An agricultural equipment brand wants a six-rotor crop-spraying drone, which a contract manufacturer will build. Its customers are contractors and growers with small, steep or wet fields where a tractor can't go. One person brings the drone in a pickup, opens it on a farm track, and refills it many times a day with gloves on.

The drone must follow the ground by itself, keep to its track within centimetres, show the pilot the view ahead, and report how much it has sprayed. Tank and battery are exchanged without tools. It works in dust and spray mist with pesticides and liquid fertiliser, and is rinsed with a hose every evening.

Dealers already stock two things that it must accept: chargers for 14-cell packs of 51.8 V, and 110-degree flat-fan tips of ISO 10625 size 01, which pass 0.4 L/min at 3 bar.

The manufacturer moulds plastics and works light alloys. It has no shop for carbon laminates.

| Need | Target or limit |
|---|---|
| Spray load | 16 L, 16 kg |
| Mass with battery, tank empty | 24.5 kg at most |
| Electrical power in hover, tank full | 4,600 W at most |
| Thrust in reserve | no rotor above 65% of its greatest thrust in full hover |
| Hover with full tank, a fifth of the charge left | 7 min at least |
| Spray flow | 3 L/min at least |
| Swath, nozzles 1.5 m above the crop | 4 m at least |
| Ready to fly, blades turning | within 2.8 x 2.8 m, 0.8 m high |
| Packed | within 1.25 x 1.25 m, 0.8 m high |
| Production | 10,000 a year |

The designer's answer:

**What each rotor must carry**

At the mass limit the drone takes off with 24.5 + 16 = 40.5 kg. That is 397 N, or 66 N a rotor. I set the greatest thrust at 132 N, twice that, and use it as the load case for motor, arm, hinge and hub. The 16 kg of liquid puts 157 N on the tank's supports. For a rebound on landing I let the 6 kg battery pull upward with 1 g, about 60 N.

**Decisions**

1. **One rotor to each arm.** Three arms with stacked pairs would save three hinges. With the same propellers they halve the disc area, which raises the ideal hover power by up to 41%. Six separate 838 mm propellers stand at least 864 mm apart, so their discs stay 26 mm clear.

2. **The tank stands inside the frame.** Slung under a central hub, the same 420 mm tank, with its 262 mm of room below, a 109 mm hub and 80 mm antennas, would stand 871 mm high. So two hubs, at nose and tail, are joined by two box beams of 22 x 40 x 2 mm. Tank and battery drop in between them.

3. **The arms fold two ways.** Fixed nose and tail arms would leave 1,488 mm of length, so these two fold down. The side arms can't do the same: from the front hinges, 604 mm up, their rotor axes would end 94 mm below the ground. They swing 116 degrees along the body. Front and rear arms cross there, so their axes lie at 604 and 489 mm. Sprung nylon jaws hold them.

4. **A threaded sleeve locks each arm.** Full thrust bends a side hinge with 132 N x 0.64 m = 84 N m, in the plane of its pin. A latch opposite the pin would resist only folding. An M45 x 3 sleeve closes over half shells on hub and knuckle and holds all round. Whether its nylon bears that moment, and stays tight as it creeps, has to be worked out before release. The price is nine turns an arm.

5. **The nose and tail arms need friction.** Each weighs on its pivot with about 5.8 N m once unlocked. Four disc springs press with 3.7 kN on two bronze washers, one of them only under the narrower bolt head: 3,700 N x 0.18 x (5.55 + 5.03 mm) = 7.0 N m. The friction coefficient is assumed.

6. **Aluminium arm tubes.** Carbon would be lighter, but this manufacturer can't laminate it. In 6061-T6, 36 x 1.2 mm, the tube sees 132 N x 528 mm / 1,105 mm³ = 63 MPa where it leaves the knuckle's spigot. The hubs are die-cast, with walls of 2.5 and 3 mm that grow to 4.2 mm at the side hinges. At full thrust I estimate that their give lifts a side rotor by 3 mm; the tube's own bending adds 132 N x 528³ / (3 x 69,000 x 19,900), about 5 mm.

7. **Direct drive.** The propeller should need 2.6 N m at 2,400 rpm for 66 N, and 5.3 N m at 3,400 rpm for full thrust. The motor gives 3.2 N m continuously and 5.6 N m at peak, so a gearbox should have nothing to add. But the peak is only 6% clear of an estimate, and at today's mass the worst rotor hovers with about 3.1 N m. If the measured torques exceed its ratings, the motor must grow. Two 6001 bearings carry the shaft, preloaded by a wave washer. A blade of about 85 g, with its centre 190 mm from the shaft, pulls 2.0 kN at 356 rad/s. At the smallest section near the root, just outside its disc, about 125 mm² carry that at 16 MPa. Lift bends the blade as well, which is to be tested.

8. **Eight nozzles under the side rotors.** Seven tips at 3 bar give 2.8 L/min, and eight give 3.2. A separate boom would be one more thing to fold, so each side arm carries a fork with two nozzles. Each fork has its own 1.5 L/min pump, which has to deliver only 0.8 L/min at 3 bar. One flowmeter measures the total.

9. **The battery.** 51.8 V x 17.5 Ah = 907 Wh. Full thrust draws about 257 A and is limited to 30 s. The connector bears 200 A, and 300 A for a minute.

10. **Skids and radar.** Skids 524 mm apart, of 24 x 1.2 mm tube, leave 41 mm under the ground-following radar.

**Keeping chemicals away from current**

- Power leads and a screened signal cable run inside each arm tube. Rubber guides hold them at the hinge and at the controller's room.
- The 8 mm spray hoses run outside the tubes. A 12 mm hose feeds the flowmeter.
- Speed controllers sit in gasketed, vented pods. The hubs drain freely, so their boards are thickly coated and take sealed plugs. The antennas' small plugs inside the nose hub aren't sealed, so they are coated too, once they are plugged in.

**Making 10,000 a year**

- *Die casting, A380:* hubs, knuckles, motor mounts, bases, bells and leg heads. They need draft, and the bores for pins, bearings and shafts are finished afterwards.
- *Injection moulding:* glass-filled nylon for blades, pod shells, forks, sleeves and holders; ASA for the avionics case; PP for cap and suction rail; PC-ABS for the battery case. Ribs and hollow sections replace thick walls.
- *Blow moulding, HDPE:* the tank.
- *Sawn and drilled 6061-T6:* arm tubes, beams and the landing gear's tubes.
- *Stamping:* blade plates, pump plate and intake mesh.
- *Surface mounting on FR4:* speed controllers and the power, flight and spray boards.
- *Cold heading:* hinge pins and pivot bolts. *Turning:* motor shafts.
- *Rubber moulding and die-cut foam:* guides, bungs and seals.
- *Bought:* stators and magnet rings, bearings, pumps, flowmeter, nozzles, cells, connector, charging adapter, radar, camera, antennas, fasteners and the radio controller with its display.

**Assembly and service**

1. Join skids, legs, rungs and cross bar; hang the radar and fit the tank's coupling.
2. Bolt on the beams, draw the leads through, then bond and bolt the hubs to them.
3. Fit antennas, power boards, avionics and pumps.
4. Build and wire each arm on the bench, then pin it to its hub and plug it in.
5. Coat the antennas' plugs; close the covers and the avionics case; bolt on the battery guides and upper arm holders; fit the propellers by hand of rotation.
6. Drop in tank and battery.

Once their hoses and plugs are undone, the pumps, suction rail and flowmeter come off on one plate with four nuts, and the avionics case stays shut. A thumb catch frees the battery.

**Check against the brief**

The model that follows doesn't yet have the changes called for below. All of them hold up its release: two keep parts from falling on people, the cut in mass alters the casting dies, and without an adapter lead the dealers' chargers can't charge the pack.

- *Spray load 16 L, 16 kg:* met, with little to spare. Standing level, the tank's belly holds about 11 L and its head about 5.5 L up to the filler's lower lip.
- *Mass 24.5 kg:* missed. I estimate 26.6 kg plus 1.1 kg of wires and hoses, 27.7 kg in all. Aluminium tubes and hubs are the main reason. At least 3.2 kg must come off, plus what the catches and latches called for below will weigh: part from the battery, which outlasts the 7 min, if smaller cells still give 257 A, and the rest from all the castings and tubes, whose strength and stiffness then have to be worked out anew.
- *Hover power 4,600 W:* missed. At 43.7 kg a rotor lifts 71 N with 2.8 N m at 261 rad/s. Six of them at 85% efficiency draw 5.2 kW, about 100 A. The 89 A noted in the program are for the mass limit. There the rotors draw 6 x 2.6 N m x 251 rad/s / 0.85 = 4.61 kW, and radar and flight electronics an estimated 30 W, so 0.3 kg more must go. The 85% is assumed, so the lighter drone's hover power is to be measured.
- *Thrust reserve:* 71 / 132 = 54% on average, and an estimated 59% at the worst rotor. To be tested.
- *Hover 7 min:* 907 Wh x 0.8 / 5.2 kW = 8.4 min. To be tested. At 4.6 kW the smaller battery must still hold 4,600 W x 7/60 h / 0.8 = 671 Wh.
- *Flow 3 L/min:* to be tested. The tips pass 3.2 L/min at 3 bar, but the pumps' ratings of 1.5 L/min and 4 bar don't show that they hold 3 bar at 0.8 L/min.
- *Swath 4 m:* 5.7 m from the nozzles' places and fan angle; the deposit is to be tested.
- *Ready to fly:* met, 2.51 x 2.19 m and 0.71 m high, within 2.8 x 2.8 x 0.8 m.
- *Packed:* met, about 1.02 x 1.13 m and 0.71 m high, within 1.25 x 1.25 x 0.8 m.
- *Tips:* size and angle match; their fit in the nozzle's cap is to be tested.
- *Chargers:* to be tested. Cell count and voltage match, but the charger's lead needs a plug that fits this pack's socket and bridges its presence pin. An adapter lead with that plug must come in the box; the model doesn't have it yet.
- *Tank and battery without tools:* met for the battery, which a thumb catch frees. The tank lifts off its dry-break coupling by hand, but the latches that it still needs must open by hand too.
- *One person, in gloves:* not shown. Loading 27.7 kg into a pickup, and working sleeves, cap and catch in gloves, are to be tested.
- *Steep ground:* the slope on which it stands safely with a full tank has to be worked out.
- *Ground following, track, view and spray report:* equipment fitted; to be tested. Centimetres also take correction data from a base station or network, and their source has still to be chosen.
- *Rinsing and chemicals:* to be tested.
- *10,000 a year:* processes chosen for it; not costed.

**Trade-offs and open risks**

- Only 1.2 N m separates the centre arms' friction from their weight, and oil on the washers would use that up. An arm could then drop on a hand, so a spring catch at each of these two hinges must hold it up until it is released. Where it grips the knuckle, and how it stays back while the arm folds, has to be worked out.
- At full thrust the 250 A pack fuse and the 40 A arm fuses carry 257 and 43 A. That is 3 and 8% above their ratings, so both are slow types, which bear such an excess for longer than the 30 s.
- The tank is held down by its weight alone. A rebound or a tilt could throw it out, so a latch on each beam, opened with gloves on, must hold the full tank against the same upward 1 g as the battery. The tank's smooth ends give a latch nothing to grip, so a lug that leaves the blow mould freely has to be worked out with it.

design.py (build123d, millimetres) builds the pieces and their assembly, and ends with product, the parts list, where each made piece names the folder of its shop programs. Its other words: bodies: what moves as one, the first standing still; joins: how the copies of a body hold; joints: a tree, each at 0 in the pose drawn; stops: copies that meet at the end of a range; followers: pushed along until they touch; order: each copy with the way it comes from, and how far; show: about six seconds of the product at work; beside: lies by the product; limbs: a latch, tab or flap that bends as part of its piece; carries: the load of its use; yearly: how many are made in a year; spec: the ratings, loads, sizes and flows of such a product; drives: what moves each axis; tools: tool points with their payload; balances: it walks, flies, swims or balances; harnesses: wires and cables with their ends, holds and runs, cut to length. Part 1 of 5:

FILE: design.py
"""Six-rotor crop sprayer with folding arms, a 16 litre tank and eight nozzles. The nose points to -y."""
import functools
import math

from build123d import *


# ---- Layout
SIDE_ROTOR_X, SIDE_ROTOR_Y, CENTRE_ROTOR_Y = 837, 432, 676
SWEEP = 20  # of the side arms, from the x axis
LONG_ARM, SHORT_ARM = 640, 380  # from the hub's end to the rotor's axis
FRONT_Z, NOSE_Z, TAIL_Z, REAR_Z = 604, 563, 538, 489  # arm axes: the front pair folds over the rear pair
SIDE_FOLD, CENTRE_FOLD, BLADE_FOLD = 116, 90, 90
BLADE_LAG, BLADE_LEAD = 113, 133  # where a blade meets the bell, and the plate
DRAFT, DIE_DRAFT, SHUT_OFF, ROOT_R = 0.6, 2.5, 4, 1
SLOPE, SHUT_SLOPE = math.tan(math.radians(DRAFT)), math.tan(math.radians(SHUT_OFF))

# ---- Hinge: x along the arm from the hub's end, y toward the side that it folds to
PIVOT_X, PIVOT_Y = -32, 26
PIN_D, PIN_HEAD_D, PIN_HEAD_H, PIN_GROOVE_D, PIN_LENGTH = 8, 14, 2, 7, 60
CHEEK_GAP, KNUCKLE_HALF, BARREL_D = 23.6, 23.3, 15
GATE_PAD = (6, 3)  # keeps the gate's stub off the barrel's friction faces
PIN_GROOVE_Z, PIN_GROOVE_W, PIN_PLAY = -55.85, 0.95, 0.05  # DIN 6799 7
PIN_PROFILE = [(0, -PIN_LENGTH), (PIN_D / 2 - 0.6, -PIN_LENGTH), ((PIN_D - PIN_PLAY) / 2, 0.6 - PIN_LENGTH), ((PIN_D - PIN_PLAY) / 2, 0),
               (PIN_HEAD_D / 2, 0), (PIN_HEAD_D / 2, PIN_HEAD_H - 0.8), (PIN_HEAD_D / 2 - 1.5, PIN_HEAD_H), (0, PIN_HEAD_H)]
PIVOT_HEAD_D, PIVOT_HEAD_H, PIVOT_LENGTH, PIVOT_THREAD, FRICTION_T = 12, 6, 67, 12.5, 0.5  # the friction pivot of the nose and tail arms
PIVOT_KEY, PIVOT_KEY_DEPTH = 6, 3.5
DISC_D, DISC_BORE, DISC_T, DISC_RISE, DISCS = 16, 8.2, 0.9, 0.09, 4  # DIN 2093 A 16, nested and pressed by three quarters: 3.7 kN
HEEL_X, HEEL_Y, SNOUT_FLOOR = -22.5, 35, 32.8  # stop of the folded nose and tail arms
LOCK_D, LOCK_LENGTH, TONGUE_BORE, LOCK_TAPER = 45.8, 15, 37.4, 8  # the two half shells inside the sleeve
THREAD_D, THREAD_PITCH, THREAD_START, THREAD_END, RELIEF_W, SLEEVE_TURNS = 45, 3, 22, 46, 5, 9  # M45 x 3
SLEEVE_FLOOR = THREAD_END + 1.2  # clear of the knuckle's shoulder, so that the sleeve tightens on the hub
RELIEF_END = SLEEVE_FLOOR - 0.4
SPIGOT_D, SPIGOT_LENGTH, SPIGOT_STOCK, ARM_RIVET_X, ARM_RIVET_TURN = 33.36, 66, 0.4, 92, 45  # two rivets clock the tube and back its bond
BUNG_LENGTH, BUNG_BORE, LOOM_BORE, SLIT_W = 8, 20, 9.4, 1.2
LOOM_GUIDE_X, LOOM_GUIDE_Y, LOOM_GUIDE_T, CHANNEL_FLOOR, CHANNEL_HALF = -14, 12.5, 6, 19.3, 18.8
SLEEVE_D, SLEEVE_LENGTH, FLUTES, FLUTE_D, FLUTE_DEPTH, FLUTE_START = 53, 56, 12, 16, 0.5, 6
TUBE_D, TUBE_WALL, TUBE_END, PEG_X, PEG_D = 36, 1.2, -67, -97, 5
PEG_TIP, PEG_LEAD = 0.8, 0.6  # how far the pod's peg stands inside the tube, and its lead-in

# ---- Pod: x outward from the rotor's axis, z from the arm's axis
SEAM_Z, DECK_Z, POD_BOTTOM, POD_WAIST_Z, POD_WALL = 12, 22, -44, -8, 2
POD_RIM = [(68, 24), (26, 62), (-26, 62), (-62, 28)]  # one side of each outline
POD_WAIST = [(62, 18), (30, 36), (-30, 36), (-57, 26)]
POD_FLOOR = [(45, 15), (28, 25), (-28, 25), (-42, 17)]
NECK_END, NECK_HALF, NECK_BOTTOM, CHINE_R, SHELL_EDGE_R = -194, 23, -22.5, 6, 3.2
SEAM_GAP, POD_SEAL_T, POD_SEAL_W = 1, 1.5, 3  # foam round the controller's room, squeezed by a third
SHELL_RIM, NECK_SEAL_X, NECK_SEAL_T, NECK_SEAL_Z = SEAM_Z - SEAM_GAP, -61, 5, -4
POD_VENT_X, PATCH_D, PATCH_T = 18, 12, 0.3
HUMP_SCREW, HUMP_TAB, HUMP_PILOT = (-148, 20), (18.3, 20.88), 2.3  # x and z; the tab's faces at its foot
HUMP_START, HUMP_END, HUMP_TOP = -195, -114, 38
FIN_X, SADDLE_X = (-104, -97, -90), (-72, -124)
EARS = [(x, y) for x in SADDLE_X for y in (-27, 27)]
EAR_TOP, NECK_TOP = 17, DECK_Z - 0.4
RAIL_Y, NECK_RAIL_W, DECK_RAIL_W = 19.7, 5.4, 7  # the mount's rails widen where the controller keeps them low
TUBE_SCREW_X = -81  # locks the pod on its tube
RIM_SCREWS = [(22, -42), (22, 42)]
RIM_SEAT_Z = 9.5
LENS_Z, LENS_W, LENS_H = -28, 23, 24
STEM_X, STEM_BOLT_X, STEM_BOLT_Z, STEM_SOCKET_HALF = -94, 11, -35, 12
ESC_L, ESC_W, ESC_X, ESC_Z, BOARD_T = 88, 70, -5, 15, 1.6
ESC_HOLES = [(x, y) for x in (-38, 16) for y in (-31, 31)]
ESC_SCREWS = [(ESC_X + x, y) for x, y in ESC_HOLES]
ESC_INLET_X, ESC_PHASE_X, WIRE_PITCH = -27, 20, 12
LEAD_X = 45  # phase leads
PAD_X, PAD_SIZE, PAD_T, PAD_GAP = 30.5, (15, 64), 1, 0.8  # the thermal pad is squeezed by a fifth
LEAD_SLOT, GUARD_WALL, GUARD_TOP = (10.2, 17), 0.9, DECK_Z + 6
ROD_D, ROD_LENGTH = 9, 104

# ---- Motor 10015 and propeller 33 x 9
BELL_D, BELL_Z, BELL_TOP, BELL_SPIGOT_D = 108, 58, 70, 104.5
SKIN_ROOT_Z, SKIN_TAPER_R = 62.6, 34  # the bell's skin thickens toward its hub
STATOR_D, STATOR_H, STATOR_Z, STATOR_BORE, SLOTS, POLES = 100, 15, 39, 70, 36, 42  # bore, slots and poles
SHAFT_D, BEARING_D, BEARING_W, UPPER_BEARING_Z = 12, 28, 8, 46  # 6001 with two seals
JOURNAL_D, BEARING_BORE = SHAFT_D - 0.01, BEARING_D - 0.01  # g5 and M7: the inner rings slide, so that the spring washer preloads them
GLUE_GAP = 0.06
SHOULDER_Z = UPPER_BEARING_Z + BEARING_W
SPRING_D, SPRING_BORE, SPRING_T, SPRING_WAVES = 17, 12.3, 0.25, 3  # a wave washer takes up the bearings' end play and preloads them
SPRING_GAP, SPRING_FREE = 1, 1.8
BELL_FACE = SHOULDER_Z + SPRING_GAP
DRAIN_D, DRAIN_Z, BASE_D = 2.5, DECK_Z + 3.3, 106
SHAFT_END, SHAFT_HEAD_D, SHAFT_HEAD_H, SHAFT_PRESS, CIRCLIP_GROOVE = 18.5, 16, 4, 0.04, 11.5
POST_D, POST_H = 6, 9.4
MOTOR_FOOT = [(25 * math.cos(math.radians(a)), 25 * math.sin(math.radians(a))) for a in range(45, 360, 90)]
BLADE_PIVOT, PAD_Z, ROOT_D, ROOT_H, WASHER_T, BUSH_D, BUSH_H = 40, 72, 32, 9.8, 1, 10, 12
DRAG_BORE, DRAG_CORD, DRAG_GROOVE = 17, 3.5, 2.6  # an O-ring in the root, squeezed by a fifth, gives the blade its friction
ROOT_GROOVES = [(-1, 12.4), (1, 13.4)]  # side and outer radius: the wider one cores the place where the rib meets the rim
PLATE_L, PLATE_W, PLATE_WAIST, PLATE_T, PLATE_HOLE = 116, 36, 28, 3, 6.4
PLATE_SIDE = [(PLATE_W / 2, -PLATE_L / 2, 17.5), (PLATE_W / 2, -32, 14), (PLATE_WAIST / 2, -20, 20), (PLATE_WAIST / 2, 20, 20), (PLATE_W / 2, 32, 14), (PLATE_W / 2, PLATE_L / 2, 17.5)]
BLADE_Z = PAD_Z + WASHER_T + ROOT_H / 2
PLATE_Z = PAD_Z + BUSH_H
BLADE_CAMBER = 0.033  # of the chord: a rotor lifts 66 N at 2,400 rpm and 2.6 N m, 133 N at 3,400 rpm and 5.3 N m
BLADE_ROWS = [  # from the pivot, leading edge, trailing edge, thickness, pitch angle, rise
    (11, 10, -10, 5.5, 0, 0), (24, 13, -14, 5.5, 4, 0), (45, 21, -25, 5.2, 14, 0), (70, 27, -42, 4.8, 19, 0), (95, 29, -51, 4.6, 18, 0.5),
    (130, 28, -47, 4.4, 15, 1), (180, 25, -38, 4.2, 12, 2), (240, 21, -29, 3.7, 9, 4), (300, 17, -22, 3.1, 7, 6), (350, 14, -17, 2.6, 6, 8),
    (368, 12, -15, 2.4, 5, 9), (379, 6, -11, 2.2, 5, 9.5)]
BLADE_RIB = [((4, 0, 0), 30, 5.4), ((20, 0, 0), 26, 5.4), ((54, 4, 3), 7, 3.6)]  # middle, width and thickness: it carries the root into the blade

# ---- Fork and nozzles: x from the stem, z from the arm's axis
FORK_SIDE = [(83, -226), (83, -230), (105, -230), (105, -206), (80, -206), (10, -173), (13, -52), (19.5, -46), (19.5, -23.5)]
FORK_CROTCH, FORK_HALF, FORK_WALL = -193, 9, 2.4
NOZZLE_X, NOZZLE_Z, NOZZLE_GRIP, NOZZLE_PORT, FORK_RIB_X = 94, -230, 24, 42, (28, 56, 84)
VALVE_X, VALVE_D, VALVE_H, TIP_X, KNOB_Z = -17.5, 17, 22, -11, -53  # from the shank and the fork's underside
COLLAR_TOP, COLLAR_UNDER, TIP_Z = -60, -69, -80
UNION_Z, BARB_Z = 30.5, 35  # the union nut squeezes the hose on the shank's barb
TEE_Y, TEE_Z, TEE_ARM, TEE_SCREW_Z = 16, -166, 22, -180
HOSE_D, TIE_X = 8, (-505, -232)

# ---- Hubs: y outward from the middle of the aircraft, z from the floor
HUB_WALL, CHEEK_WALL, SNOUT_WALL, WALL_RISE = {"nose": 2.5, "tail": 3}, 4.2, 4, (110, 156)  # the wall thickens between these x, toward the hinges
COVER_T, HUB_SPAN, HUB_STEP = 2.4, 260, 13
HUB_END = (SIDE_ROTOR_X - LONG_ARM * math.cos(math.radians(SWEEP)), SIDE_ROTOR_Y - LONG_ARM * math.sin(math.radians(SWEEP)))
SNOUT_Y, HUB_DATUM_Y = CENTRE_ROTOR_Y - SHORT_ARM, 178  # heights hold at the datum, and open by the draft
KNEE_Y, KNEE_RISE, BROW_Y = 256, 32, 226  # foot and head of the slope above the tail arm
NOSE_SNOUT = [(0, 29, 27.5, 16), (66, 52, 31, 7), (34, 75, 67.2, 12), (88, 87, 67.9, 14)]  # poles of its curves: behind its end, half width, top above the arm, radius
SNOUT_SECTIONS, SNOUT_WAIST = 24, 14
HOLLOW_RISE = 8.4  # of the roof inside it
CHEEK = CHEEK_GAP + CHEEK_WALL
HUB_ROWS = {  # x, outer face, underside, top, upper radius, lower radius
    "nose": [(0, 250, 523, FRONT_Z + CHEEK, 38, 15), (65, 250, 523, FRONT_Z + CHEEK, 38, 15), (125, 247, 535, FRONT_Z + CHEEK, 36, 18),
             (195, 242, FRONT_Z - CHEEK, FRONT_Z + CHEEK, 26, 25), (HUB_SPAN, 241, FRONT_Z - CHEEK, FRONT_Z + CHEEK, 26, 25)],
    "tail": [(0, 254, 485, 593, 20, 15), (65, 254, 485, 593, 20, 15), (130, 250, 474, 570, 22, 18),
             (195, 242, REAR_Z - CHEEK, REAR_Z + CHEEK, 26, 25), (HUB_SPAN, 241, REAR_Z - CHEEK, REAR_Z + CHEEK, 26, 25)]}
HUB_RIM = {"nose": [(171, 85), (282, 238)], "tail": [(134, 197), (190, 162), (222, 162), (292, 238)]}
HUB_ARMS = {"nose": (FRONT_Z, NOSE_Z), "tail": (REAR_Z, TAIL_Z)}
HUB_RIB_X, HUB_RIB_T, HUB_RIB_Y, BULKHEAD_T = (80, 122), 2, 195, 3
BULKHEAD_NOTCH = {"nose": [(140, 560), (216, 586), (216, 620), (140, 650)], "tail": [(177, 472), (224, 475), (224, 509), (177, 511)]}
INTAKE_Y, INTAKE_Z, INTAKE_LEAN, INTAKE_LEDGE = 231, 613, 20, 3  # the middle of the mesh's seat
INTAKE_SIDE, INTAKE_RADII = [(36, -14), (49, 14)], [10, 4, 4, 10]
MESH_T, MESH_PLAY, MESH_PITCH, MESH_SLOT, MESH_ROWS = 0.8, 0.6, 4, (2, 6.4), [(-8, 17), (0, 19), (8, 21)]  # rows: height, slots
COVER_END = {"nose": 207, "tail": 186}
COVER_SCREWS = {"nose": (22, 105), "tail": (22, 44)}  # x below and above
COVER_SCREW_Y, COVER_TAB = 7, 4.6
POWER_Y = {"nose": 112, "tail": 222}
HEXAGON_STANDOFF_M = 3  # thread, major diameter
HEXAGON_STANDOFF_L = 10  # length
HEXAGON_STANDOFF_AF = 5.5  # width across flats
HEXAGON_STANDOFF_DEPTH = 5.0  # thread depth from each end; half of L where it runs right through
POWER_L, POWER_W, POWER_T, STANDOFF_H = 152, 46, 2, HEXAGON_STANDOFF_L
POWER_HOLES = [(x, y) for x in (-54, 54) for y in (-18, 12)]
TERMINALS, TERMINAL_SIZE, TERMINAL_Z, LUG_T = [(-24, -12), (-6, -12)], (10, 10, 16), 10, 1  # plus and minus
TERMINAL_PITCH, TERMINAL_HOLE = 4.435, 1.85  # of its nine pins
CABLE_HOLE, HUB_DRAIN_D = {"nose": (0, 154, 22), "tail": (-96, 218, 16)}, 4  # x, y, diameter
DOME_X, DOME_Y, DOME_H, PLINTH_D = 166, 180, 80, 54
SOCKET_Y, SOCKET_SIZE, SOCKET_SCREW_X = 214, (84, 26), 34  # the battery's connector
PLUG_SIZE, PLUG_SCREW_X, BOOT_L, PLUG_BOOTS = (56, 26), 33.5, 6, [(-15, 16), (0, 6), (15, 16)]  # boots: x, diameter

# ---- Side beams and landing gear
BEAM_X, BEAM_Z, BEAM_W, BEAM_H, BEAM_WALL, BEAM_FROM, BEAM_TO = 153, 535, 22, 40, 2, -158, HUB_RIM["tail"][0][1]
BEAM_OUT, BEAM_IN, BEAM_TOP = BEAM_X + BEAM_W / 2, BEAM_X - BEAM_W / 2, BEAM_Z + BEAM_H / 2
SPACER_D, BOLT_HOLE = 8, 5.5  # a spacer round each M5 bolt keeps the beam from being crushed
BOLT_DZ, HOLDER_Y, BEAM_SOCKET_WALL, TAIL_SOCKET_Y, TAIL_SOCKET_END = 12, 147, 3.6, 132, 250
ROOF_WEB_Z, TAIL_BOSS_END, TAIL_POCKET = 527.2, 226, [(148.6, 554.8), (163.8, 538), (163.8, 554.8)]
BEAM_BUNG_T, BUNG_DZ, MAINS_BORE, TRUNK_BORE = 6, 7, 11.4, 4.2
CLIP_W, CLIP_T, CLIP_DROP = 24, 2.2, 10  # the hose's clip in the middle of a beam
HUB_BOLTS = {"nose": [(97, -BOLT_DZ), (HOLDER_Y, -BOLT_DZ)], "tail": [(HOLDER_Y, -BOLT_DZ), (HOLDER_Y, BOLT_DZ)]}
END_BOLT = (184, BOLT_DZ)  # the tail hub's second station
HOLDER_W, HOLDER_T, HOLDER_WALL = 24, 4.6, 2.2
GUARD_HALF, GUARD_TIP, JAW_ROOM = 27, 16, (-23.8, 13.4, 24)  # from the folded arm's axis; the room that the jaws spring in: back, front, half height
JAW_T, JAW_BORE, JAW_MOUTH, JAW_FLARE, JAW_NECK = 3, 37.4, 32.6, 4, 4  # the arm goes in and out with about 45 N
GEAR_Y, LEG_Y, SKID_X, SKID_Z, SPLAY = 20, 85, 262, 17, 10
LEG_D, LEG_WALL, LEG_TOP, RUNG_AT, SKID_LENGTH = 24, 1.2, 496, 153, 590  # LEG_TOP, RUNG_AT: along the leg from the skid
TEE_D, TEE_RUN, TEE_BRANCH, TEE_FLOOR, TEE_RIVET, RIVET_HOLE = 30, 22, 46, 15, 34, 4.2
HEAD_DEPTH, HEAD_RIVET, HEAD_PLATE = 40, 24, 9
FOOT_LENGTH, FOOT_END = 52, 5
BAR_X, BAR_Z = SKID_X - RUNG_AT * math.sin(math.radians(SPLAY)), SKID_Z + RUNG_AT * math.cos(math.radians(SPLAY))
RADAR_D, RADAR_L, RADAR_DROP, SADDLE_H = 109, 140, 72, 34
RADAR_SCREWS = [(x, y) for x in (-38, 38) for y in (-20, 20)]
COUPLING_SCREW_X, COUPLING_PORT_Z, SENSOR_TURN, SENSOR_SEAT, SENSOR_L, SADDLE_RIVET_X = 22, 12, -35, 26, 26, 37.5

# ---- Tank: y from its middle, z from the floor
TANK_Y, TANK_WALL, TANK_FLOOR, TANK_SHOULDER = 9, 2.6, 262, 558
TANK_BELLY = [(-133, 280), (-45, TANK_FLOOR), (45, TANK_FLOOR), (133, 280), (133, 600), (-133, 600)]
TANK_HEAD = [(-182, TANK_SHOULDER), (182, TANK_SHOULDER), (182, 616), (70, 670), (57, 682), (-146, 682), (-182, 620)]
TANK_BELLY_HALF, TANK_HEAD_HALF, BEAD_HALF, BEAD_X = 78, 88, 15, 137
FILLER_X, FILLER_Z, FILLER_TILT, FILLER_D, FILLER_PITCH = 142, 674, 26, 90, 5
RIDGE_Z, RIDGE_TURNS, CAP_BORE, CAP_ROOT_D, CAP_GROOVE_TIP, CAP_RELIEF = -15, 1.5, 90.6, 93.8, 1.3, 7.6  # the cap's thread
CAP_D, CAP_H, CAP_WALL, GASKET_T = 118, 22, 2.6, 2
GASKET_SHEET, GASKET_BORE = 2.5, 78
OUTLET_D, OUTLET_THREAD, BOSS_FLANGE, BOSS_TOP, OUTLET_END, OUTLET_SEAL_Z = 30, 24, 3, 6, -44, -37
VENT_STEM, VENT_D = 3, 14  # umbrella valve in the cap
GUIDE_BOLT_Y, GUIDE_T, GUIDE_FLANGE = 52, 2.5, 22

# ---- Battery: y from its middle, z from the floor
BATTERY_Y, BATTERY_L, BATTERY_W, BATTERY_FLOOR, BATTERY_SEAM, BATTERY_TOP, BATTERY_WALL = HOLDER_Y, 250, 86, 385, 600, 623, 2.4
LID_SCREWS = [(x, y) for x in (-130, 130) for y in (-24, 24)]
HANDLE_X, HANDLE_W, HANDLE_H, HANDLE_FOOT = 56, 20, 23, 4
GRIP_Z, WELL_SIZE, WELL_DEPTH = 15, (90, 64), 17  # 32 clear under the handle
FOAM_T, FOAM_GAP, FOAM_W = 3, 2, 4  # the foam seals are squeezed by a third
LID_RIM, LID_TONGUE = BATTERY_SEAM + FOAM_GAP, SOCKET_Y - BATTERY_Y + 20
LID_SIDE = [(141, -BATTERY_W / 2), (141, BATTERY_W / 2), (72, BATTERY_W / 2), (44, LID_TONGUE)]
PLUG_WINDOW = (77, 21, 0, SOCKET_Y - BATTERY_Y)
LUG_OUT, LUG_TOP, HOOK_GRIP, HOOK_PLAY = 2.2, 619, 1.8, 0.3  # the battery's catch
CATCH_Y = BATTERY_Y + LID_TONGUE + LUG_OUT + 0.6
CATCH_W, CATCH_T, CATCH_FOOT, CATCH_TOP = 36, 1.6, 2.6, 630
CATCH_SCREWS = [(x, 231.5) for x in (-8, 8)]
CELL_H, BUTTON_AT = 165, (64, -26)

# ---- Avionics and pumps: y from the carrier's front face, z from the floor
CARRIER_Y, CARRIER_T, CASE_DEPTH, CASE_WALL, BOSS_H = -186, 3, 42, 2.2, 7
CASE_SIDE = [(30, 410), (88, 420), (112, 452), (114, 519)]
CASE_RADII = [30, 16, 16, 10, 10, 16, 16, 30]
CARRIER_SIDE = [(28, 406), (48, 409), (50, 383), (83, 383), (90, 416), (115, 450), (117, 522)]
CASE_SCREWS = [(s * x, z) for s in (-1, 1) for x, z in ((101, 506), (100, 466))]
CARRIER_BOLTS = [(x, y) for x in (-45, 45) for y in (12, 30)]
CARRIER_RIBS, CARRIER_RIB_H, CASE_VENT = [(19, 410), (53, 387)], 7, (-85, 480)  # x and foot of each rib
WINDOWS = [(s * x, z) for s in (-1, 1) for x, z in ((38, 494), (44, 436))]
WINDOW_L, WINDOW_H, CAMERA_Z, CAMERA_SCREW_X = 34, 7, 428, 8
CAMERA_BODY, CAMERA_NOSE = (37, 25), (30, 18)
GROMMET_Z, GROMMET_HOLE = (494, 466), 20
CARD_X, CARD_Z, CARD_W, CARD_H = 55, 472, 66, 80  # flight and spray boards
CARD_HOLES = [(x, y) for x in (-28, 28) for y in (-35, 35)]
DAMPER_HOLE, DAMPER_FLANGE = 5, 2  # grommets that carry the flight board, and let the battery's plug float
DAMPER_H = 2 * DAMPER_FLANGE + BOARD_T
BOBBIN_D, BOBBIN_H, BOBBINS = 10, 10, [(s * x, z) for s in (-1, 1) for x, z in ((74, 393), (61, 490))]  # the pumps' plate swings on them at 20 Hz
PUMP_PLATE_Y, PUMP_PLATE_T, PUMP_PLATE_CORNER, PUMP_FOOT = CARRIER_T + BOBBIN_H, 3, 4, 37
PUMP_PLATE_SIDE = [(21, 372), (21, 383), (83, 383), (83, 406), (122, 406), (122, 426), (70, 426), (70, 507), (57, 507), (52, 492), (52, 426)]
PUMP_Y = PUMP_PLATE_Y + PUMP_PLATE_T + PUMP_FOOT
LOOM_TIE = (62.5, 500)  # the hole for a cable tie
PUMP_X, PUMP_Z, PUMP_SCREW_X, PUMP_SCREW_Z, PUMP_OUTLET = (-101, -47, 47, 101), 364, 13, 52, (35, 40)
LEAD_SOCKET_Y, HOSE_EYE = -29, (132, 492)
MANIFOLD_Z, MANIFOLD_HALF, MANIFOLD_D, MANIFOLD_BORE, MANIFOLD_RINGS = 322, 133, 34, 27.4, (23.5, 70, 78)
UNION_D, UNION_WALL, END_CAP_D, END_CAP_L, END_CAP_T = 30, 2.2, 40, 14, 3
CRADLE_W, CRADLE_T, CRADLE_FLANGE = 36, 3, 3.5
PORT_D, CRADLE_SCREWS = 9.6, [(x, -27) for x in (-11, 11)]
METER_H, METER_INLET_Y, METER_SCREW_X, METER_SCREW_Z = 40, 32, 13, 24

# ---- Remote controller: x along it from its heel, which lies on the floor; its handle props it up
REMOTE_AT, REMOTE_TURN, REMOTE_TILT, HEEL_D = (-869, -30), 4, 14, 16
REMOTE_PLAN, REMOTE_FACE = [(152, 58), (104, 90), (-18, 82)], 50
GIMBALS, GIMBAL_D, GRIP_Y = [(82, y) for y in (-49, 49)], 46, 77
AERIAL_X, AERIAL_Y, AERIAL_Z, AERIAL_LEAN, AERIAL_SPLAY, AERIAL_L = 159, 45, 25, 45, 20, 105
PROP_D, PROP_HALF, PROP_ROOT, PROP_X = 5, 50, (128, 2), 145
DISPLAY_AT, DISPLAY_LEAN, DISPLAY_SIZE, DISPLAY_T = (109, 130), 24, (84, 152), 9


# ---- Shapes that many pieces share
def spot(u, v, h, along):
    """A point of an outline (u, v) at h along the axis named."""
    return Vector(*{"z": (u, v, h), "y": (u, h, v), "x": (h, u, v)}[along])


def oblong(u0, u1, v0, v1):
    return [(u0, v0), (u1, v0), (u1, v1), (u0, v1)]


def centred(length, width, u=0, v=0):
    return oblong(u - length / 2, u + length / 2, v - width / 2, v + width / 2)


def both_v(side):
    return side + [(u, -v) for u, v in reversed(side)]


def both_u(side):
    return side + [(-u, v) for u, v in reversed(side)]


def outline(points, radii, h, inset=0, along="z"):
    """An anticlockwise polygon with rounded corners, drawn in by inset."""
    corners = []
    for k, point in enumerate(points):
        p, r = Vector(*point), radii[k] if isinstance(radii, list) else radii
        come, go = (p - Vector(*points[k - 1])).normalized(), (Vector(*points[(k + 1) % len(points)]) - p).normalized()
        turn = math.atan2(come.cross(go).Z, come.dot(go))
        inward = Vector(-come.Y - go.Y, come.X + go.X).normalized()
        p += inward * (inset / math.cos(turn / 2))
        r = max(r - math.copysign(1, turn) * inset, 0.4) if r else 0
        run = r * abs(math.tan(turn / 2))
        crown = p + inward * math.copysign(r / math.cos(turn / 2) - r, turn)
        corners.append([spot(q.X, q.Y, h, along) for q in ((p - come * run, crown, p + go * run) if r else (p,))])
    edges = []
    for corner, following in zip(corners, corners[1:] + corners[:1]):
        if len(corner) == 3:
            edges.append(Edge.make_three_point_arc(*corner))
        edges.append(Edge.make_line(corner[-1], following[0]))
    return Wire(edges)


def drawn_in(points, inset):
    return [tuple(edge @ 0)[:2] for edge in outline(points, 0, 0, inset).edges()]


def edges_at(shape, h, along="z"):
    """The edges that lie in the plane at h."""
    return [e for e in shape.edges() if all(abs((e @ t).dot(spot(0, 0, 1, along)) - h) < 1e-4 for t in (0, 0.5, 1))]


def stack(levels, along="z", first=0, last=0):
    """A ruled loft through levels (h, points, radii, inset); first and last round the edges of its ends."""
    solid = Solid.make_loft([outline(points, radii, h, inset, along) for h, points, radii, inset in levels], ruled=True)
    for radius, level in ((first, levels[0]), (last, levels[-1])):
        if radius > 0:
            solid = solid.fillet(radius, edges_at(solid, level[0], along))
    return solid


def drafted(points, radii, h0, h1, draft=DRAFT, along="z", last=0, inset=0):
    """An extrusion from h0 to h1 that narrows by its draft."""
    return stack([(h0, points, radii, inset), (h1, points, radii, inset + abs(h1 - h0) * math.tan(math.radians(draft)))], along, last=last)


def cushion(points, radii, half, draft, along="z", edge=0, inset=0):
    """An extrusion to both sides of its parting plane, drafted each way."""
    end = inset + half * math.tan(math.radians(draft))
    return stack([(-half, points, radii, end), (0, points, radii, inset), (half, points, radii, end)], along, edge, edge)


def block(x0, x1, y0, y1, z0, z1):
    return Solid.make_box(abs(x1 - x0), abs(y1 - y0), abs(z1 - z0), Plane((min(x0, x1), min(y0, y1), min(z0, z1))))


def peg(d, h0, h1, u=0, v=0, draft=0, along="z"):
    """A round boss or hole, d across at h0, that narrows by its draft toward h1."""
    plane, length = Plane(spot(u, v, h0, along), z_dir=spot(0, 0, h1 - h0, along)), abs(h1 - h0)
    if draft:
        return Solid.make_cone(d / 2, d / 2 - length * math.tan(math.radians(draft)), length, plane)
    return Solid.make_cylinder(d / 2, length, plane)


def turned(profile, along="z"):
    """A revolve of corners (radius, height) or (radius, height, fillet)."""
    wire = outline([p[:2] for p in profile], [p[2] if len(p) > 2 else 0 for p in profile], 0, along="y")
    solid = Solid.revolve(Face(wire), 360, Axis.Z)
    return {"z": solid, "x": solid.rotate(Axis.Y, 90), "y": solid.rotate(Axis.X, -90)}[along]


def rooted(rib, slab):
    """A rib on a slab, with a fillet all round its root."""
    both = rib + slab
    return both.fillet(ROOT_R, [edge for face in both.faces() for wire in face.inner_wires() for edge in wire.edges()])


def hexagon(flats, h0, h1):
    r = flats / math.sqrt(3)
    return drafted([(r * math.cos(k * math.pi / 3), r * math.sin(k * math.pi / 3)) for k in range(6)], 0, h0, h1, 0)


def frame(origin, x, z):
    return Location(Plane(origin, x_dir=x, z_dir=z))


def facing(origin, z):
    return Location(Plane(origin, z_dir=z))


# ---- Hubs
def hub_row(end, x):
    """The row at x, on curves that pass through the given rows and never overshoot them."""
    rows, x = HUB_ROWS[end], min(abs(x), HUB_SPAN)
    rates = [[(v - u) / (b[0] - a[0]) for u, v in zip(a, b)] for a, b in zip(rows, rows[1:])]
    slopes = [rates[0], *([2 * p * q / (p + q) if p * q > 0 else 0 for p, q in zip(a, b)] for a, b in zip(rates, rates[1:])), rates[-1]]
    k = max(i for i in range(len(rows) - 1) if rows[i][0] <= x)
    h = rows[k + 1][0] - rows[k][0]
    t = (x - rows[k][0]) / h
    return [(1 + 2 * t) * (1 - t) ** 2 * a + t * (1 - t) ** 2 * h * p + t * t * (3 - 2 * t) * b + t * t * (t - 1) * h * q
            for a, b, p, q in zip(rows[k], rows[k + 1], slopes[k], slopes[k + 1])]


def hub_rise(end, x, column):
    return hub_row(end, x + 0.5)[column] - hub_row(end, x - 0.5)[column]


def hub_wall(end, x):
    t = min(max((abs(x) - WALL_RISE[0]) / (WALL_RISE[1] - WALL_RISE[0]), 0), 1)
    return HUB_WALL[end] + (CHEEK_WALL - HUB_WALL[end]) * t * t * (3 - 2 * t)


def hub_top(end, y, x=0):
    return hub_row(end, x)[3] + (HUB_DATUM_Y - y) * SLOPE


def hub_under(end, y, x=0):
    return hub_row(end, x)[2] - (HUB_DATUM_Y - y) * SLOPE


@functools.cache
def wing(end, share=0, more=0):
    """The hub's flowing body, or what lies this share of its wall and so much more inside it; it runs on past the rim."""
    sections, back = [], HUB_RIM[end][0][1] - 50 - share - more
    for x in range(-HUB_SPAN, HUB_SPAN + 1, HUB_STEP):
        _, face, _, _, upper, lower = hub_row(end, x)
        wall = share * hub_wall(end, x) + more
        low, high = (wall * math.hypot(1, hub_rise(end, x, column)) for column in (2, 3))
        face -= wall
        corners = [(back, hub_under(end, back, x) + low), (face, hub_under(end, face, x) + low), (face, hub_top(end, face, x) - high), (back, hub_top(end, back, x) - high)]
        sections.append(outline(corners, [0, lower - wall, upper - wall, 0], x, along="x"))
    return Solid.make_loft(sections)


def hub_hinges(end):
    """The frames of a hub's hinges: centre, +x, -x."""
    side_z, centre_z = HUB_ARMS[end]
    c, s = math.cos(math.radians(SWEEP)), math.sin(math.radians(SWEEP))
    return [frame((0, SNOUT_Y, centre_z), (0, 1, 0), (-1, 0, 0)), *(frame((k * HUB_END[0], HUB_END[1], side_z), (k * c, s, 0), (0, 0, -k)) for k in (1, -1))]


def past_rim(end, inset=0):
    """All that lies on the open side of a hub's rim."""
    return drafted(both_u([(330, 0), (330, HUB_RIM[end][-1][1]), *reversed(HUB_RIM[end])]), [0, 0, 0, 1.5, 1.5, 0, 0, 0] if end == "nose" else 0, 380, 720, 0, inset=inset)


def past_ends(end, wall=0):
    return [hinge * block(-wall, 90, -70, 150, -70, 70) for hinge in hub_hinges(end)[1:]]


def snout_section(end, y, half, rise, radius, wall):
    """The cheeks are flat round the pivot, and flare above it."""
    z, grow = HUB_ARMS[end][1], (SNOUT_Y + PIVOT_X - y) * SLOPE
    return outline(both_u([(CHEEK + grow, z - 37 - grow), (CHEEK + grow, z - SNOUT_WAIST), (half, z + rise)]), [5, 0, radius, radius, 0, 5], y, wall, "y")


def nose_row(t, wall):
    """At the share t of the nose snout, which sweeps up and out round the air intake; its hollow stays below the intake."""
    behind, half, rise, radius = (sum(math.comb(3, k) * t ** k * (1 - t) ** (3 - k) * pole for k, pole in enumerate(poles)) for poles in zip(*NOSE_SNOUT))
    if not wall:
        return SNOUT_Y - behind, half, rise, radius
    share = math.tanh((rise - NOSE_SNOUT[0][2]) / HOLLOW_RISE)
    roof = NOSE_SNOUT[0][2] + HOLLOW_RISE * share
    return SNOUT_Y - behind - wall * (1 - t) ** 2, CHEEK + (half - CHEEK) * (roof + SNOUT_WAIST) / (rise + SNOUT_WAIST), roof, radius - SNOUT_WALL * share


def snout(end, wall=0):
    back, brow = 0.75 * wall, hub_top("tail", BROW_Y) - 1.5 - TAIL_Z
    if end == "nose":
        rows = [nose_row(k / SNOUT_SECTIONS, wall) for k in range(SNOUT_SECTIONS + 1)]
    else:
        rows = [(SNOUT_Y - wall, *NOSE_SNOUT[0][1:]), (KNEE_Y - back, 40, KNEE_RISE, 7), (BROW_Y - back, 49, brow, 6), (203 - back, 50, brow + 0.6, 6)]
    return Solid.make_loft([snout_section(end, *row, wall) for row in rows], ruled=end == "tail")


def intake_seat():
    """The mesh lies on it: y up its slope, z outward."""
    return Pos(0, INTAKE_Y, INTAKE_Z) * Rot(0, 0, 180) * Rot(90 - INTAKE_LEAN, 0, 0)


def intake(grow=0, deeper=0):
    """The recess of the air intake, so much wider and deeper."""
    mouth = both_u([(x, INTAKE_Z + z) for x, z in INTAKE_SIDE])
    duct = stack([(INTAKE_Y + dy, mouth, INTAKE_RADII, -grow - dy * math.tan(math.radians(DIE_DRAFT))) for dy in (-12, 45)], "y")
    return duct & intake_seat() * block(-80, 80, -60, 60, -deeper, 60)


def mesh_corners():
    return drawn_in(both_u([(x, z / math.cos(math.radians(INTAKE_LEAN))) for x, z in INTAKE_SIDE]), MESH_PLAY)


def mesh_slots():
    return [((k - (count - 1) / 2) * MESH_PITCH, y) for y, count in MESH_ROWS for k in range(count)]


def make_intake_mesh():
    """Bonded on the intake's ledge, it keeps leaves and insects out of the air that cools the power board."""
    with BuildPart() as mesh:
        with BuildSketch():
            add(Face(outline(mesh_corners(), INTAKE_RADII, 0)))
            with Locations(*mesh_slots()):
                RectangleRounded(*MESH_SLOT, MESH_T, mode=Mode.SUBTRACT)
        extrude(amount=MESH_T)
    return mesh.part


def snout_mouth(end, more=0):
    """The open underside of the snout. Its roof leans, where the die's halves shut on each other."""
    start, half = PIVOT_X + PIVOT_Y - HEEL_Y, CHEEK - SNOUT_WALL + 0.05 + more
    levels = [(start + run, oblong(SNOUT_FLOOR - run * SHUT_SLOPE, 60, -half - run * SLOPE, half + run * SLOPE), 0, 0) for run in (-more, 1 - start)]
    return hub_hinges(end)[0] * stack(levels, "x")


def snout_slot(end):
    """Where the centre arm swings down; the knuckle's heel stops on its end. It is parallel at the friction washers, and drafted beyond."""
    start, seat, half = PIVOT_X + PIVOT_Y - HEEL_Y, PIVOT_X + BARREL_D / 2, CHEEK - SNOUT_WALL
    levels = [(x, oblong(0, 50, -h, h), 0, 0) for x in (start, seat, 1) for h in [half - max(x - seat, 0) * SLOPE]]
    return hub_hinges(end)[0] * stack(levels, "x") + snout_mouth(end)


def hinge_notch(start, stop):
    """Where a side arm's knuckle swings out through the hub's end wall."""
    return drafted(oblong(start, stop, 0.5 - CHEEK_GAP, CHEEK_GAP - 0.5), 0, 0, 60, -DRAFT, "y")


def lock_taper():
    """The upper and lower edges of a side hinge's half shell run in toward its tip, so that the die's halves shut on a slope behind them."""
    levels = [(x, both_v([(-40, -half + 40 * SLOPE), (70, -half - 70 * SLOPE)]), 0, 0)
              for x in (-3, LOCK_LENGTH + 1) for half in [CHEEK_GAP - 0.5 - x * math.tan(math.radians(LOCK_TAPER))]]
    return stack(levels, "x")


def socket_face(end, y):
    """From the beam's middle to the outside of its socket."""
    grow = (-BEAM_FROM - y) * SLOPE if end == "nose" else (y - BEAM_TO) * SLOPE
    return BEAM_W / 2 + BEAM_SOCKET_WALL + grow


def nose_socket(side, wall=0):
    """The trough under the nose hub that takes a beam."""
    floor, ledge, top = BEAM_Z - BEAM_H / 2, BEAM_Z + 7, 590 + wall
    section = [(side * x, z) for x, z in ((BEAM_IN, floor), (BEAM_OUT, floor), (BEAM_OUT, top), (116, top), (116, ledge), (BEAM_IN, ledge))][::side]
    return stack([(y, section, 0.5, BEAM_W / 2 - socket_face("nose", y) + wall) for y in (60 - wall, 205 - wall)], "y")


def beam_section(side):
    return centred(BEAM_W, BEAM_H, side * BEAM_X, BEAM_Z)


def tail_socket_bore(side, inset=0):
    floor = TAIL_SOCKET_END - BEAM_SOCKET_WALL
    return drafted(beam_section(side), 0.5, floor - inset, TAIL_SOCKET_Y - 1, -DRAFT, "y", inset=inset + (floor - BEAM_TO) * SLOPE - GLUE_GAP)


def tail_channel(side):
    """Reaches forward over a beam, open toward the battery; inside the hub it runs through to the outer wall."""
    levels = [(y, beam_section(side), 0.5, abs(y - BEAM_TO) * SLOPE * k - BEAM_SOCKET_WALL) for y, k in ((TAIL_SOCKET_Y, 1), (258, -1))]
    inboard = drafted(centred(2 * BEAM_IN, 200, 0, BEAM_Z), 0, 259, TAIL_SOCKET_Y - 1, -DRAFT, "y", inset=-1)
    return stack(levels, "y") - tail_socket_bore(side, 0.3) - inboard


def tail_webs(side):
    """The channel and bulkhead inside the hub, and the web that fills the sharp corner under its roof."""
    web = drafted(centred(7, 6, side * (BEAM_OUT + 5.5), ROOF_WEB_Z), 0, TAIL_SOCKET_Y, 256, -DRAFT, "y")
    return bulkhead("tail", side) + tail_channel(side) + web


def bulkhead(end, side):
    """Ties a beam's socket to the hub's floor, wall and roof; the arm's loom lies in its notch."""
    x, notch = side * (BEAM_OUT + BULKHEAD_T / 2 - 0.4), BULKHEAD_NOTCH[end]
    top = 650 if end == "nose" else notch[-1][1] + 1.5
    return drafted(oblong(x - BULKHEAD_T / 2, x + BULKHEAD_T / 2, 440, top), 0, notch[0][0] + 6, 257, -0.5, "y") - drafted(notch, [0, 14, 14, 0], x - 5, x + 5, 0, "x")


def cable_way(end):
    """The middle of the cable's hole on the hub's underside, z inward."""
    x, y, _ = CABLE_HOLE[end]
    rise = hub_rise(end, x, 2)
    return frame((x, y, hub_under(end, y, x)), (1, 0, rise), (-rise, -SLOPE, 1))


def hub_holes(end):
    """What is drilled in a hub: (mouth, direction, diameter, depth)."""
    rim, cable = HUB_RIM[end][0][1], cable_way(end)
    pins = [hinge * Pos(PIVOT_X, PIVOT_Y, CHEEK + 0.3) * Rot(180, 0, 0) for hinge in hub_hinges(end)]
    along = [*((pin, PIN_D, 2 * CHEEK + 4) for pin in pins), (pins[0], PIVOT_HEAD_D, SNOUT_WALL + 5), (cable * Pos(0, 0, -0.5), CABLE_HOLE[end][2], HUB_WALL[end] + 8)]
    holes = [(tuple(mouth.position), tuple(mouth.z_axis.direction), d, depth) for mouth, d, depth in along]
    below = [(x, POWER_Y[end] + y, 3.4) for x, y in POWER_HOLES] + [(0, rim + COVER_SCREW_Y, HUB_DRAIN_D)]
    below += [(s * COVER_SCREWS[end][0], rim + COVER_SCREW_Y, 2.5) for s in (-1, 1)]
    above = [(s * COVER_SCREWS[end][1], rim + COVER_SCREW_Y, 2.5) for s in (-1, 1)]
    if end == "nose":
        below += [(x, -CARRIER_Y - y, 4.5) for x, y in CARRIER_BOLTS]
        above += [(s * DOME_X, DOME_Y, 10.5) for s in (-1, 1)]
        bolts = [(y, dz, 2 * socket_face(end, y) + 2.5) for y, dz in HUB_BOLTS[end]]
        holes += [((s * BEAM_X, 8 - BEAM_FROM, BEAM_Z - BEAM_H / 2 - BEAM_SOCKET_WALL), (0, 0, 1), HUB_DRAIN_D, BEAM_SOCKET_WALL + 3) for s in (-1, 1)]
    else:
        above += [(s * PLUG_SCREW_X, SOCKET_Y, 3.4) for s in (-1, 1)] + [(x, SOCKET_Y, d + 2) for x, d in PLUG_BOOTS] + [(x, y, 3.4) for x, y in CATCH_SCREWS]
        bolts = [(y, dz, BEAM_SOCKET_WALL + 3) for y, dz in (*HUB_BOLTS[end], END_BOLT)]
    holes += [((x, y, hub_under(end, y, x) - d / 8), (0, 0, 1), d, hub_wall(end, x) + d * 0.7) for x, y, d in below]
    holes += [((x, y, hub_top(end, y, x) + d / 8), (0, 0, -1), d, hub_wall(end, x) + d * 0.7) for x, y, d in above]
    return holes + [((s * (BEAM_X + socket_face(end, y) + 0.2), y, BEAM_Z + dz), (-s, 0, 0), BOLT_HOLE, depth) for s in (-1, 1) for y, dz, depth in bolts]


@functools.cache
def hub_casting(end):
    """The beams are bonded into their sockets, whose draft the adhesive fills, and bolted."""
    with BuildPart() as room:
        add(wing(end, 1))
        add(past_ends(end, CHEEK_WALL), mode=Mode.SUBTRACT)
        ribs = [drafted(centred(HUB_RIB_T, 260, s * x, 550), 0, HUB_RIB_Y, 258, -0.5, "y") for x in HUB_RIB_X for s in (-1, 1)]
        add(Compound(ribs) - wing(end, 1, 7), mode=Mode.SUBTRACT)  # ribs round the inside
        add([bulkhead(end, s) if end == "nose" else tail_webs(s) for s in (-1, 1)], mode=Mode.SUBTRACT)
        if end == "nose":
            add(intake(HUB_WALL[end], HUB_WALL[end]), mode=Mode.SUBTRACT)
    with BuildPart() as hub:
        add(wing(end))
        add(past_ends(end), mode=Mode.SUBTRACT)
        add(snout(end))
        add([nose_socket(s) if end == "nose" else drafted(beam_section(s), 0.5, BEAM_TO - 1, TAIL_BOSS_END, along="y", inset=0.4 - BEAM_SOCKET_WALL) for s in (-1, 1)])
        add(room.part, mode=Mode.SUBTRACT)
        add(snout(end, SNOUT_WALL), mode=Mode.SUBTRACT)
        add(past_rim(end), mode=Mode.SUBTRACT)
        if end == "nose":
            add([*(nose_socket(s, BEAM_SOCKET_WALL - 0.05) for s in (-1, 1)), intake() + intake(-INTAKE_LEDGE, HUB_WALL[end] + 0.5)], mode=Mode.SUBTRACT)
        else:  # the roof runs unbroken through the sockets; the beams stop on its rim, and on a wall that is cored out behind
            ahead = block(-HUB_SPAN, HUB_SPAN, 0, BEAM_TO, 400, 700)
            add([tail_channel(s) & ahead for s in (-1, 1)])
            add([tail_socket_bore(s) & ahead for s in (-1, 1)], mode=Mode.SUBTRACT)
            add([drafted([(s * x, z) for x, z in TAIL_POCKET][::s], 3, TAIL_BOSS_END + 1, BEAM_TO + BULKHEAD_T, DIE_DRAFT, "y") for s in (-1, 1)], mode=Mode.SUBTRACT)
        hinges = hub_hinges(end)  # the half shells that the sleeves lock the knuckles to
        shell = peg(LOCK_D + 0.3, -1, LOCK_LENGTH, draft=DRAFT, along="x") & block(-2, 20, -30, 0, -30, 30)
        add([hinges[0] * shell, *(hinge * (shell & lock_taper()) for hinge in hinges[1:])])
        add([hinge * peg(TONGUE_BORE + 0.4, -CHEEK_WALL - 1, LOCK_LENGTH + 1, draft=DRAFT, along="x") for hinge in hinges], mode=Mode.SUBTRACT)
        add([snout_slot(end), *(hinge * hinge_notch(-CHEEK_WALL - 2, 20) for hinge in hinges[1:])], mode=Mode.SUBTRACT)
    return hub.part


def drilled(holes):
    return [Solid.make_cylinder(d / 2, depth, Plane(mouth, z_dir=way)) for mouth, way, d, depth in holes]


def make_nose_hub():
    with BuildPart() as hub:
        add(hub_casting("nose"))
        add(drilled(hub_holes("nose")), mode=Mode.SUBTRACT)
    return hub.part


def make_tail_hub():
    with BuildPart() as hub:
        add(hub_casting("tail"))
        add(drilled(hub_holes("tail")), mode=Mode.SUBTRACT)
    return hub.part


def cover_holes(end):
    y, (low, high) = HUB_RIM[end][0][1] + COVER_SCREW_Y, COVER_SCREWS[end]
    return ([((s * low, y, hub_under(end, y) + HUB_WALL[end]), (0, 0, 1), 1.8, COVER_TAB + 1.5) for s in (-1, 1)]
            + [((s * high, y, hub_top(end, y) - HUB_WALL[end]), (0, 0, -1), 1.8, COVER_TAB + 1.5) for s in (-1, 1)])


def cover_moulding(end):
    rim = HUB_RIM[end][0][1]
    with BuildPart() as cover:
        add(wing(end))
        add((past_rim(end) - past_rim(end, COVER_T)) & block(-COVER_END[end], COVER_END[end], 40, 230, 400, 700), mode=Mode.INTERSECT)
        for s in (-1, 1):  # notches for the beams
            if end == "nose":
                add(block(s * (BEAM_IN - 4), s * (BEAM_OUT + 1), 70, 95, 480, BEAM_TOP + 4), mode=Mode.SUBTRACT)
            else:
                add(block(s * (BEAM_IN - 5), s * 220, 150, 205, BEAM_Z - BEAM_H / 2 - 5, 620), mode=Mode.SUBTRACT)
        for (x, _, z), way, _, _ in cover_holes(end):  # tabs that take the screws
            add(drafted(centred(14, COVER_TAB, x, z + way[2] * (COVER_TAB / 2 - 0.03)), 1, rim - 1, rim + 2 * COVER_SCREW_Y - 1, along="y"))
    return cover.part


def make_nose_cover():
    with BuildPart() as cover:
        add(cover_moulding("nose"))
        add(drilled(cover_holes("nose")), mode=Mode.SUBTRACT)
    return cover.part


def make_tail_cover():
    with BuildPart() as cover:
        add(cover_moulding("tail"))
        add(drilled(cover_holes("tail")), mode=Mode.SUBTRACT)
    return cover.part


def dome_body(wall=0):
    plinth = [(PLINTH_D / 2 - wall, -wall), (PLINTH_D / 2 - 0.02 - 1.1 * wall, 1 - 0.4 * wall), (21 - wall, 6.5 - 0.4 * wall, 6 + wall)]
    return turned([(0, -wall), *plinth, (20.5 - wall, 20 - wall, 3 - wall), (16.5 - wall, 24 - wall, 2), (11.5 - wall, DOME_H - wall, 4 - wall), (0, DOME_H - wall)])


def make_antenna_dome():
    with BuildPart() as dome:
        add(dome_body())
        add(dome_body(1.8), mode=Mode.SUBTRACT)
    return dome.part


# ---- Side beams, guides and arm holders
def beam_holes():
    """(y, height above the beam's middle)"""
    return ([(-y, dz) for y, dz in HUB_BOLTS["nose"]] + HUB_BOLTS["tail"] + [END_BOLT]
            + [(GEAR_Y + s * LEG_Y, dz) for s in (-1, 1) for dz in (-BOLT_DZ, BOLT_DZ)] + [(TANK_Y + s * GUIDE_BOLT_Y, BOLT_DZ) for s in (-1, 1)])


def make_side_beam():
    with BuildPart() as beam:
        with BuildSketch(Plane.XZ.offset(-BEAM_TO)):
            RectangleRounded(BEAM_W, BEAM_H, BEAM_WALL + 0.5)
            RectangleRounded(BEAM_W - 2 * BEAM_WALL, BEAM_H - 2 * BEAM_WALL, 0.5, mode=Mode.SUBTRACT)
        extrude(amount=BEAM_TO - BEAM_FROM)
        add([peg(BOLT_HOLE, -BEAM_W, 0, y, z, along="x") for y, z in beam_holes()], mode=Mode.SUBTRACT)
        add([peg(SPACER_D + 0.2, 0, BEAM_W, y, z, along="x") for y, z in beam_holes()], mode=Mode.SUBTRACT)
        add(peg(RIVET_HOLE, -BEAM_W, BEAM_W, GEAR_Y, BOLT_DZ, along="x"), mode=Mode.SUBTRACT)
    return beam.part

def beam_bung_holes():
    bores = [peg(d, 0, BEAM_BUNG_T, 0, y, -DRAFT) for d, y in ((MAINS_BORE, -BUNG_DZ), (TRUNK_BORE, BUNG_DZ))]
    return bores + [drafted(centred(BEAM_W, SLIT_W, BEAM_W / 2, y), 0, 0, BEAM_BUNG_T, -DRAFT) for y in (-BUNG_DZ, BUNG_DZ)]


def make_beam_bung():
    """Slipped over a lead by its slit and pushed into the beam's end, it grips the lead and keeps it off the sawn edge."""
    with BuildPart() as bung:
        add(drafted(centred(BEAM_W, BEAM_H), BEAM_WALL + 1, 0, BEAM_BUNG_T, 3, inset=BEAM_WALL - 0.35))
        add(beam_bung_holes(), mode=Mode.SUBTRACT)
    return bung.part


def clip_pin(end):
    return peg(RIVET_HOLE, BEAM_W / 2, end, 0, BOLT_DZ, along="x")


def make_hose_clip():
    """From the beam's middle: it is riveted to the outer face, and the hose snaps into its ring."""
    face, under, half, r = BEAM_W / 2, -BEAM_H / 2, CLIP_W / 2, HOSE_D / 2
    ring, taper = under - CLIP_DROP, half * SLOPE
    side = [(face, -under), (face, under), (-CLIP_T / 2, under), (-CLIP_T / 2, ring + r + 1), (CLIP_T / 2, ring + r + 1), (CLIP_T / 2, under - CLIP_T), (face + CLIP_T, under - CLIP_T), (face + CLIP_T, -under)]
    with BuildPart() as clip:
        add(cushion(side, [0.6, 2, 0.6, 0, 0, 1, 4.2, 1], half, DRAFT, "y"))
        add(Pos(0, 0, ring) * turned([(r + taper, -half), (r + CLIP_T - taper, -half), (r + CLIP_T, 0), (r + CLIP_T - taper, half), (r + taper, half), (r, 0)], "y"))
        add(Pos(0, 0, ring) * cushion(both_v([(-1, -2.4), (-8, -4.4)])[::-1], 0, half + 1, -DRAFT, "y"), mode=Mode.SUBTRACT)
        add(clip_pin(face + 5), mode=Mode.SUBTRACT)
    return clip.part


def make_tank_guide():
    """x from the beam's inner face, z from its middle. The tank's shoulder lies on the ledge, its bead between the ribs."""
    top = TANK_SHOULDER - BEAM_Z
    with BuildPart() as guide:
        add(drafted(oblong(-GUIDE_BOLT_Y - 8, GUIDE_BOLT_Y + 8, -BEAM_H / 2, top), 3, 0, -GUIDE_T, 2, "x"))
        add(drafted(oblong(-45, 45, BEAM_H / 2, top), 1, 0, BEAM_W, along="x"))
        for s in (-1, 1):
            add(drafted(centred(2.6, BEAM_H - 6, s * (BEAD_HALF + 2), -1), 1, -1, -8, 1, "x"))
            add(peg(BOLT_HOLE, 1, -4, s * GUIDE_BOLT_Y, BOLT_DZ, along="x"), mode=Mode.SUBTRACT)
    return guide.part


def battery_guide_body(wall=0):
    """The battery slides down between the flanges and stands on the ledge. Face and flanges have its taper, and 0.1 of play when it is home."""
    half, face = BATTERY_W / 2 + GUIDE_T + 0.22, BATTERY_L / 2 + GUIDE_T
    section = both_u([(half - (BATTERY_SEAM - z) * SLOPE, z) for z in (BATTERY_FLOOR - GUIDE_T - 0.15, BEAM_TOP + 6 + 8 * wall)])
    beyond = Pos(face - wall + 0.1, 0, BATTERY_SEAM) * Rot(0, DRAFT, 0) * block(0, 10, -BATTERY_W, BATTERY_W, -300, 0)
    body = drafted(section, [4.5, 0, 0, 4.5], face - GUIDE_FLANGE - wall, face - wall, along="x", inset=wall) - beyond
    return body.fillet(1.5 * GUIDE_T - wall, body.faces().filter_by(lambda f: f.normal_at().X > 0.9)[0].edges().sort_by(Axis.Z)[:-1])


def over_battery_guide():
    """All that lies above its mouth, which leans where the mould's halves shut on each other."""
    return Pos(BATTERY_L / 2 + GUIDE_T, 0, BEAM_TOP + 4) * Rot(0, SHUT_OFF, 0) * block(-30, 20, -BATTERY_W, BATTERY_W, 0, 40)


def battery_guide_cups(wall=0):
    return [peg(18 - 2 * wall, BATTERY_L / 2 + 1 - wall, BEAM_IN - wall, 0, BEAM_Z + dz, 2, "x") for _, dz in HUB_BOLTS["tail"]]


def make_battery_guide():
    with BuildPart() as guide:
        add(battery_guide_body())
        ribs = [drafted(oblong(y - 1, y + 1, BATTERY_FLOOR + 4, BEAM_Z - 28), 0.5, BATTERY_L / 2 - 0.3, BATTERY_L / 2 + 10, 1, "x") for y in (-28, 28)]
        add(ribs + battery_guide_cups())
        fillet(guide.edges(Select.NEW), ROOT_R)
        add([battery_guide_body(GUIDE_T), over_battery_guide()], mode=Mode.SUBTRACT)
        add(battery_guide_cups(GUIDE_T), mode=Mode.SUBTRACT)
        add([peg(5.5, 120, 145, 0, BEAM_Z + dz, along="x") for _, dz in HUB_BOLTS["tail"]], mode=Mode.SUBTRACT)
    return guide.part


def folded_arm_x():
    """Where a folded side arm passes the other hub's holder."""
    arm = hub_hinges("nose")[1] * Pos(PIVOT_X, PIVOT_Y) * Rot(0, 0, SIDE_FOLD) * Pos(-PIVOT_X, -PIVOT_Y)
    way = arm.x_axis.direction
    return arm.position.X + way.X * (-HOLDER_Y - arm.position.Y) / way.Y


def holder_head(plate, z, root):
    """Two sprung jaws inside a stiff guard, whose gusset meets the foot plate at the height root and is cored from both sides."""
    x, foot, s = folded_arm_x(), plate + HOLDER_T - HOLDER_WALL + 0.05, 1 if root > z else -1
    radii, half, (back, front, high) = [12, 8, 4, 4, 10, 0][::s], HOLDER_W / 2, JAW_ROOM
    side = [(foot, z - 4 * s), (x + back, z - s * GUARD_HALF), (x + GUARD_TIP, z - s * GUARD_HALF), (x + GUARD_TIP, z + s * GUARD_HALF), (x + back, z + s * GUARD_HALF), (foot, root)][::s]
    room, corners = oblong(x + back, x + front, z - high, z + high), [3, 1.5, 1.5, 3]
    with BuildPart() as head:
        add(cushion(side, radii, half - 0.4, DRAFT, "y"))
        for face in (-half, half):
            web = math.copysign(HOLDER_WALL / 2, face)
            with BuildPart(mode=Mode.SUBTRACT) as slits:
                add(drafted(room, corners, 0, face, -DRAFT, "y"))
                add(peg(JAW_BORE + 2 * JAW_T, 0, face, x, z, DRAFT, "y"), mode=Mode.SUBTRACT)
                add(drafted(centred(JAW_BORE, JAW_NECK, x + back, z), 0, 0, face, along="y"), mode=Mode.SUBTRACT)
                fillet([e for e in slits.edges() if abs((e @ 0).Y - (e @ 1).Y) > 1 and abs(e.center().Z - z) < JAW_NECK], ROOT_R)
            add(drafted(side[:2] + side[-2:], HOLDER_WALL + 1.3, face, web, 1, "y", ROOT_R, inset=HOLDER_WALL), mode=Mode.SUBTRACT)
            add(peg(JAW_BORE, 0, face, x, z, -JAW_FLARE, "y"), mode=Mode.SUBTRACT)
        add(Pos(x, 0, z) * cushion(both_v([(21, JAW_MOUTH / 2 + 8), (9, JAW_MOUTH / 2), (0, JAW_MOUTH / 2)]), 0, half, -DRAFT, "y"), mode=Mode.SUBTRACT)
    return head.part


def make_upper_holder():
    foot = BEAM_X + socket_face("tail", HOLDER_Y)
    with BuildPart() as holder:
        add(cushion(oblong(foot, foot + HOLDER_T, BEAM_Z - 20, FRONT_Z), [1, 1, 0, 3], HOLDER_W / 2, DRAFT, "y"))
        add(holder_head(foot, FRONT_Z, BEAM_TOP + 11))
        add([peg(BOLT_HOLE, foot - 1, foot + 6, 0, BEAM_Z + dz, along="x") for _, dz in HUB_BOLTS["tail"]], mode=Mode.SUBTRACT)
    return holder.part


def make_lower_holder():
    foot, under = BEAM_X + socket_face("nose", HOLDER_Y), BEAM_Z - BEAM_H / 2 - BEAM_SOCKET_WALL - 0.3
    with BuildPart() as holder:
        plate = [(foot - 9, under), (foot - 9, under - 3), (foot, under - 3), (foot, REAR_Z), (foot + HOLDER_T, REAR_Z),
                 (foot + HOLDER_T, BEAM_Z), (foot, BEAM_Z), (foot, under)]  # its lip lies under the socket, against turning
        add(cushion(plate, [0.8, 0.8, 0.8, 3, 0, 0.8, 0.8, 0.8], HOLDER_W / 2, DRAFT, "y"))
        add(holder_head(foot, REAR_Z, REAR_Z + GUARD_HALF + 1))
        add(peg(BOLT_HOLE, foot - 1, foot + 6, 0, BEAM_Z - BOLT_DZ, along="x"), mode=Mode.SUBTRACT)
    return holder.part


# ---- Tubes: along z; holes are (z, angle about the tube, diameter) through one wall
POD_HOLES = [(PEG_X, 0, PEG_D), (TUBE_SCREW_X, 180, 2.7)]
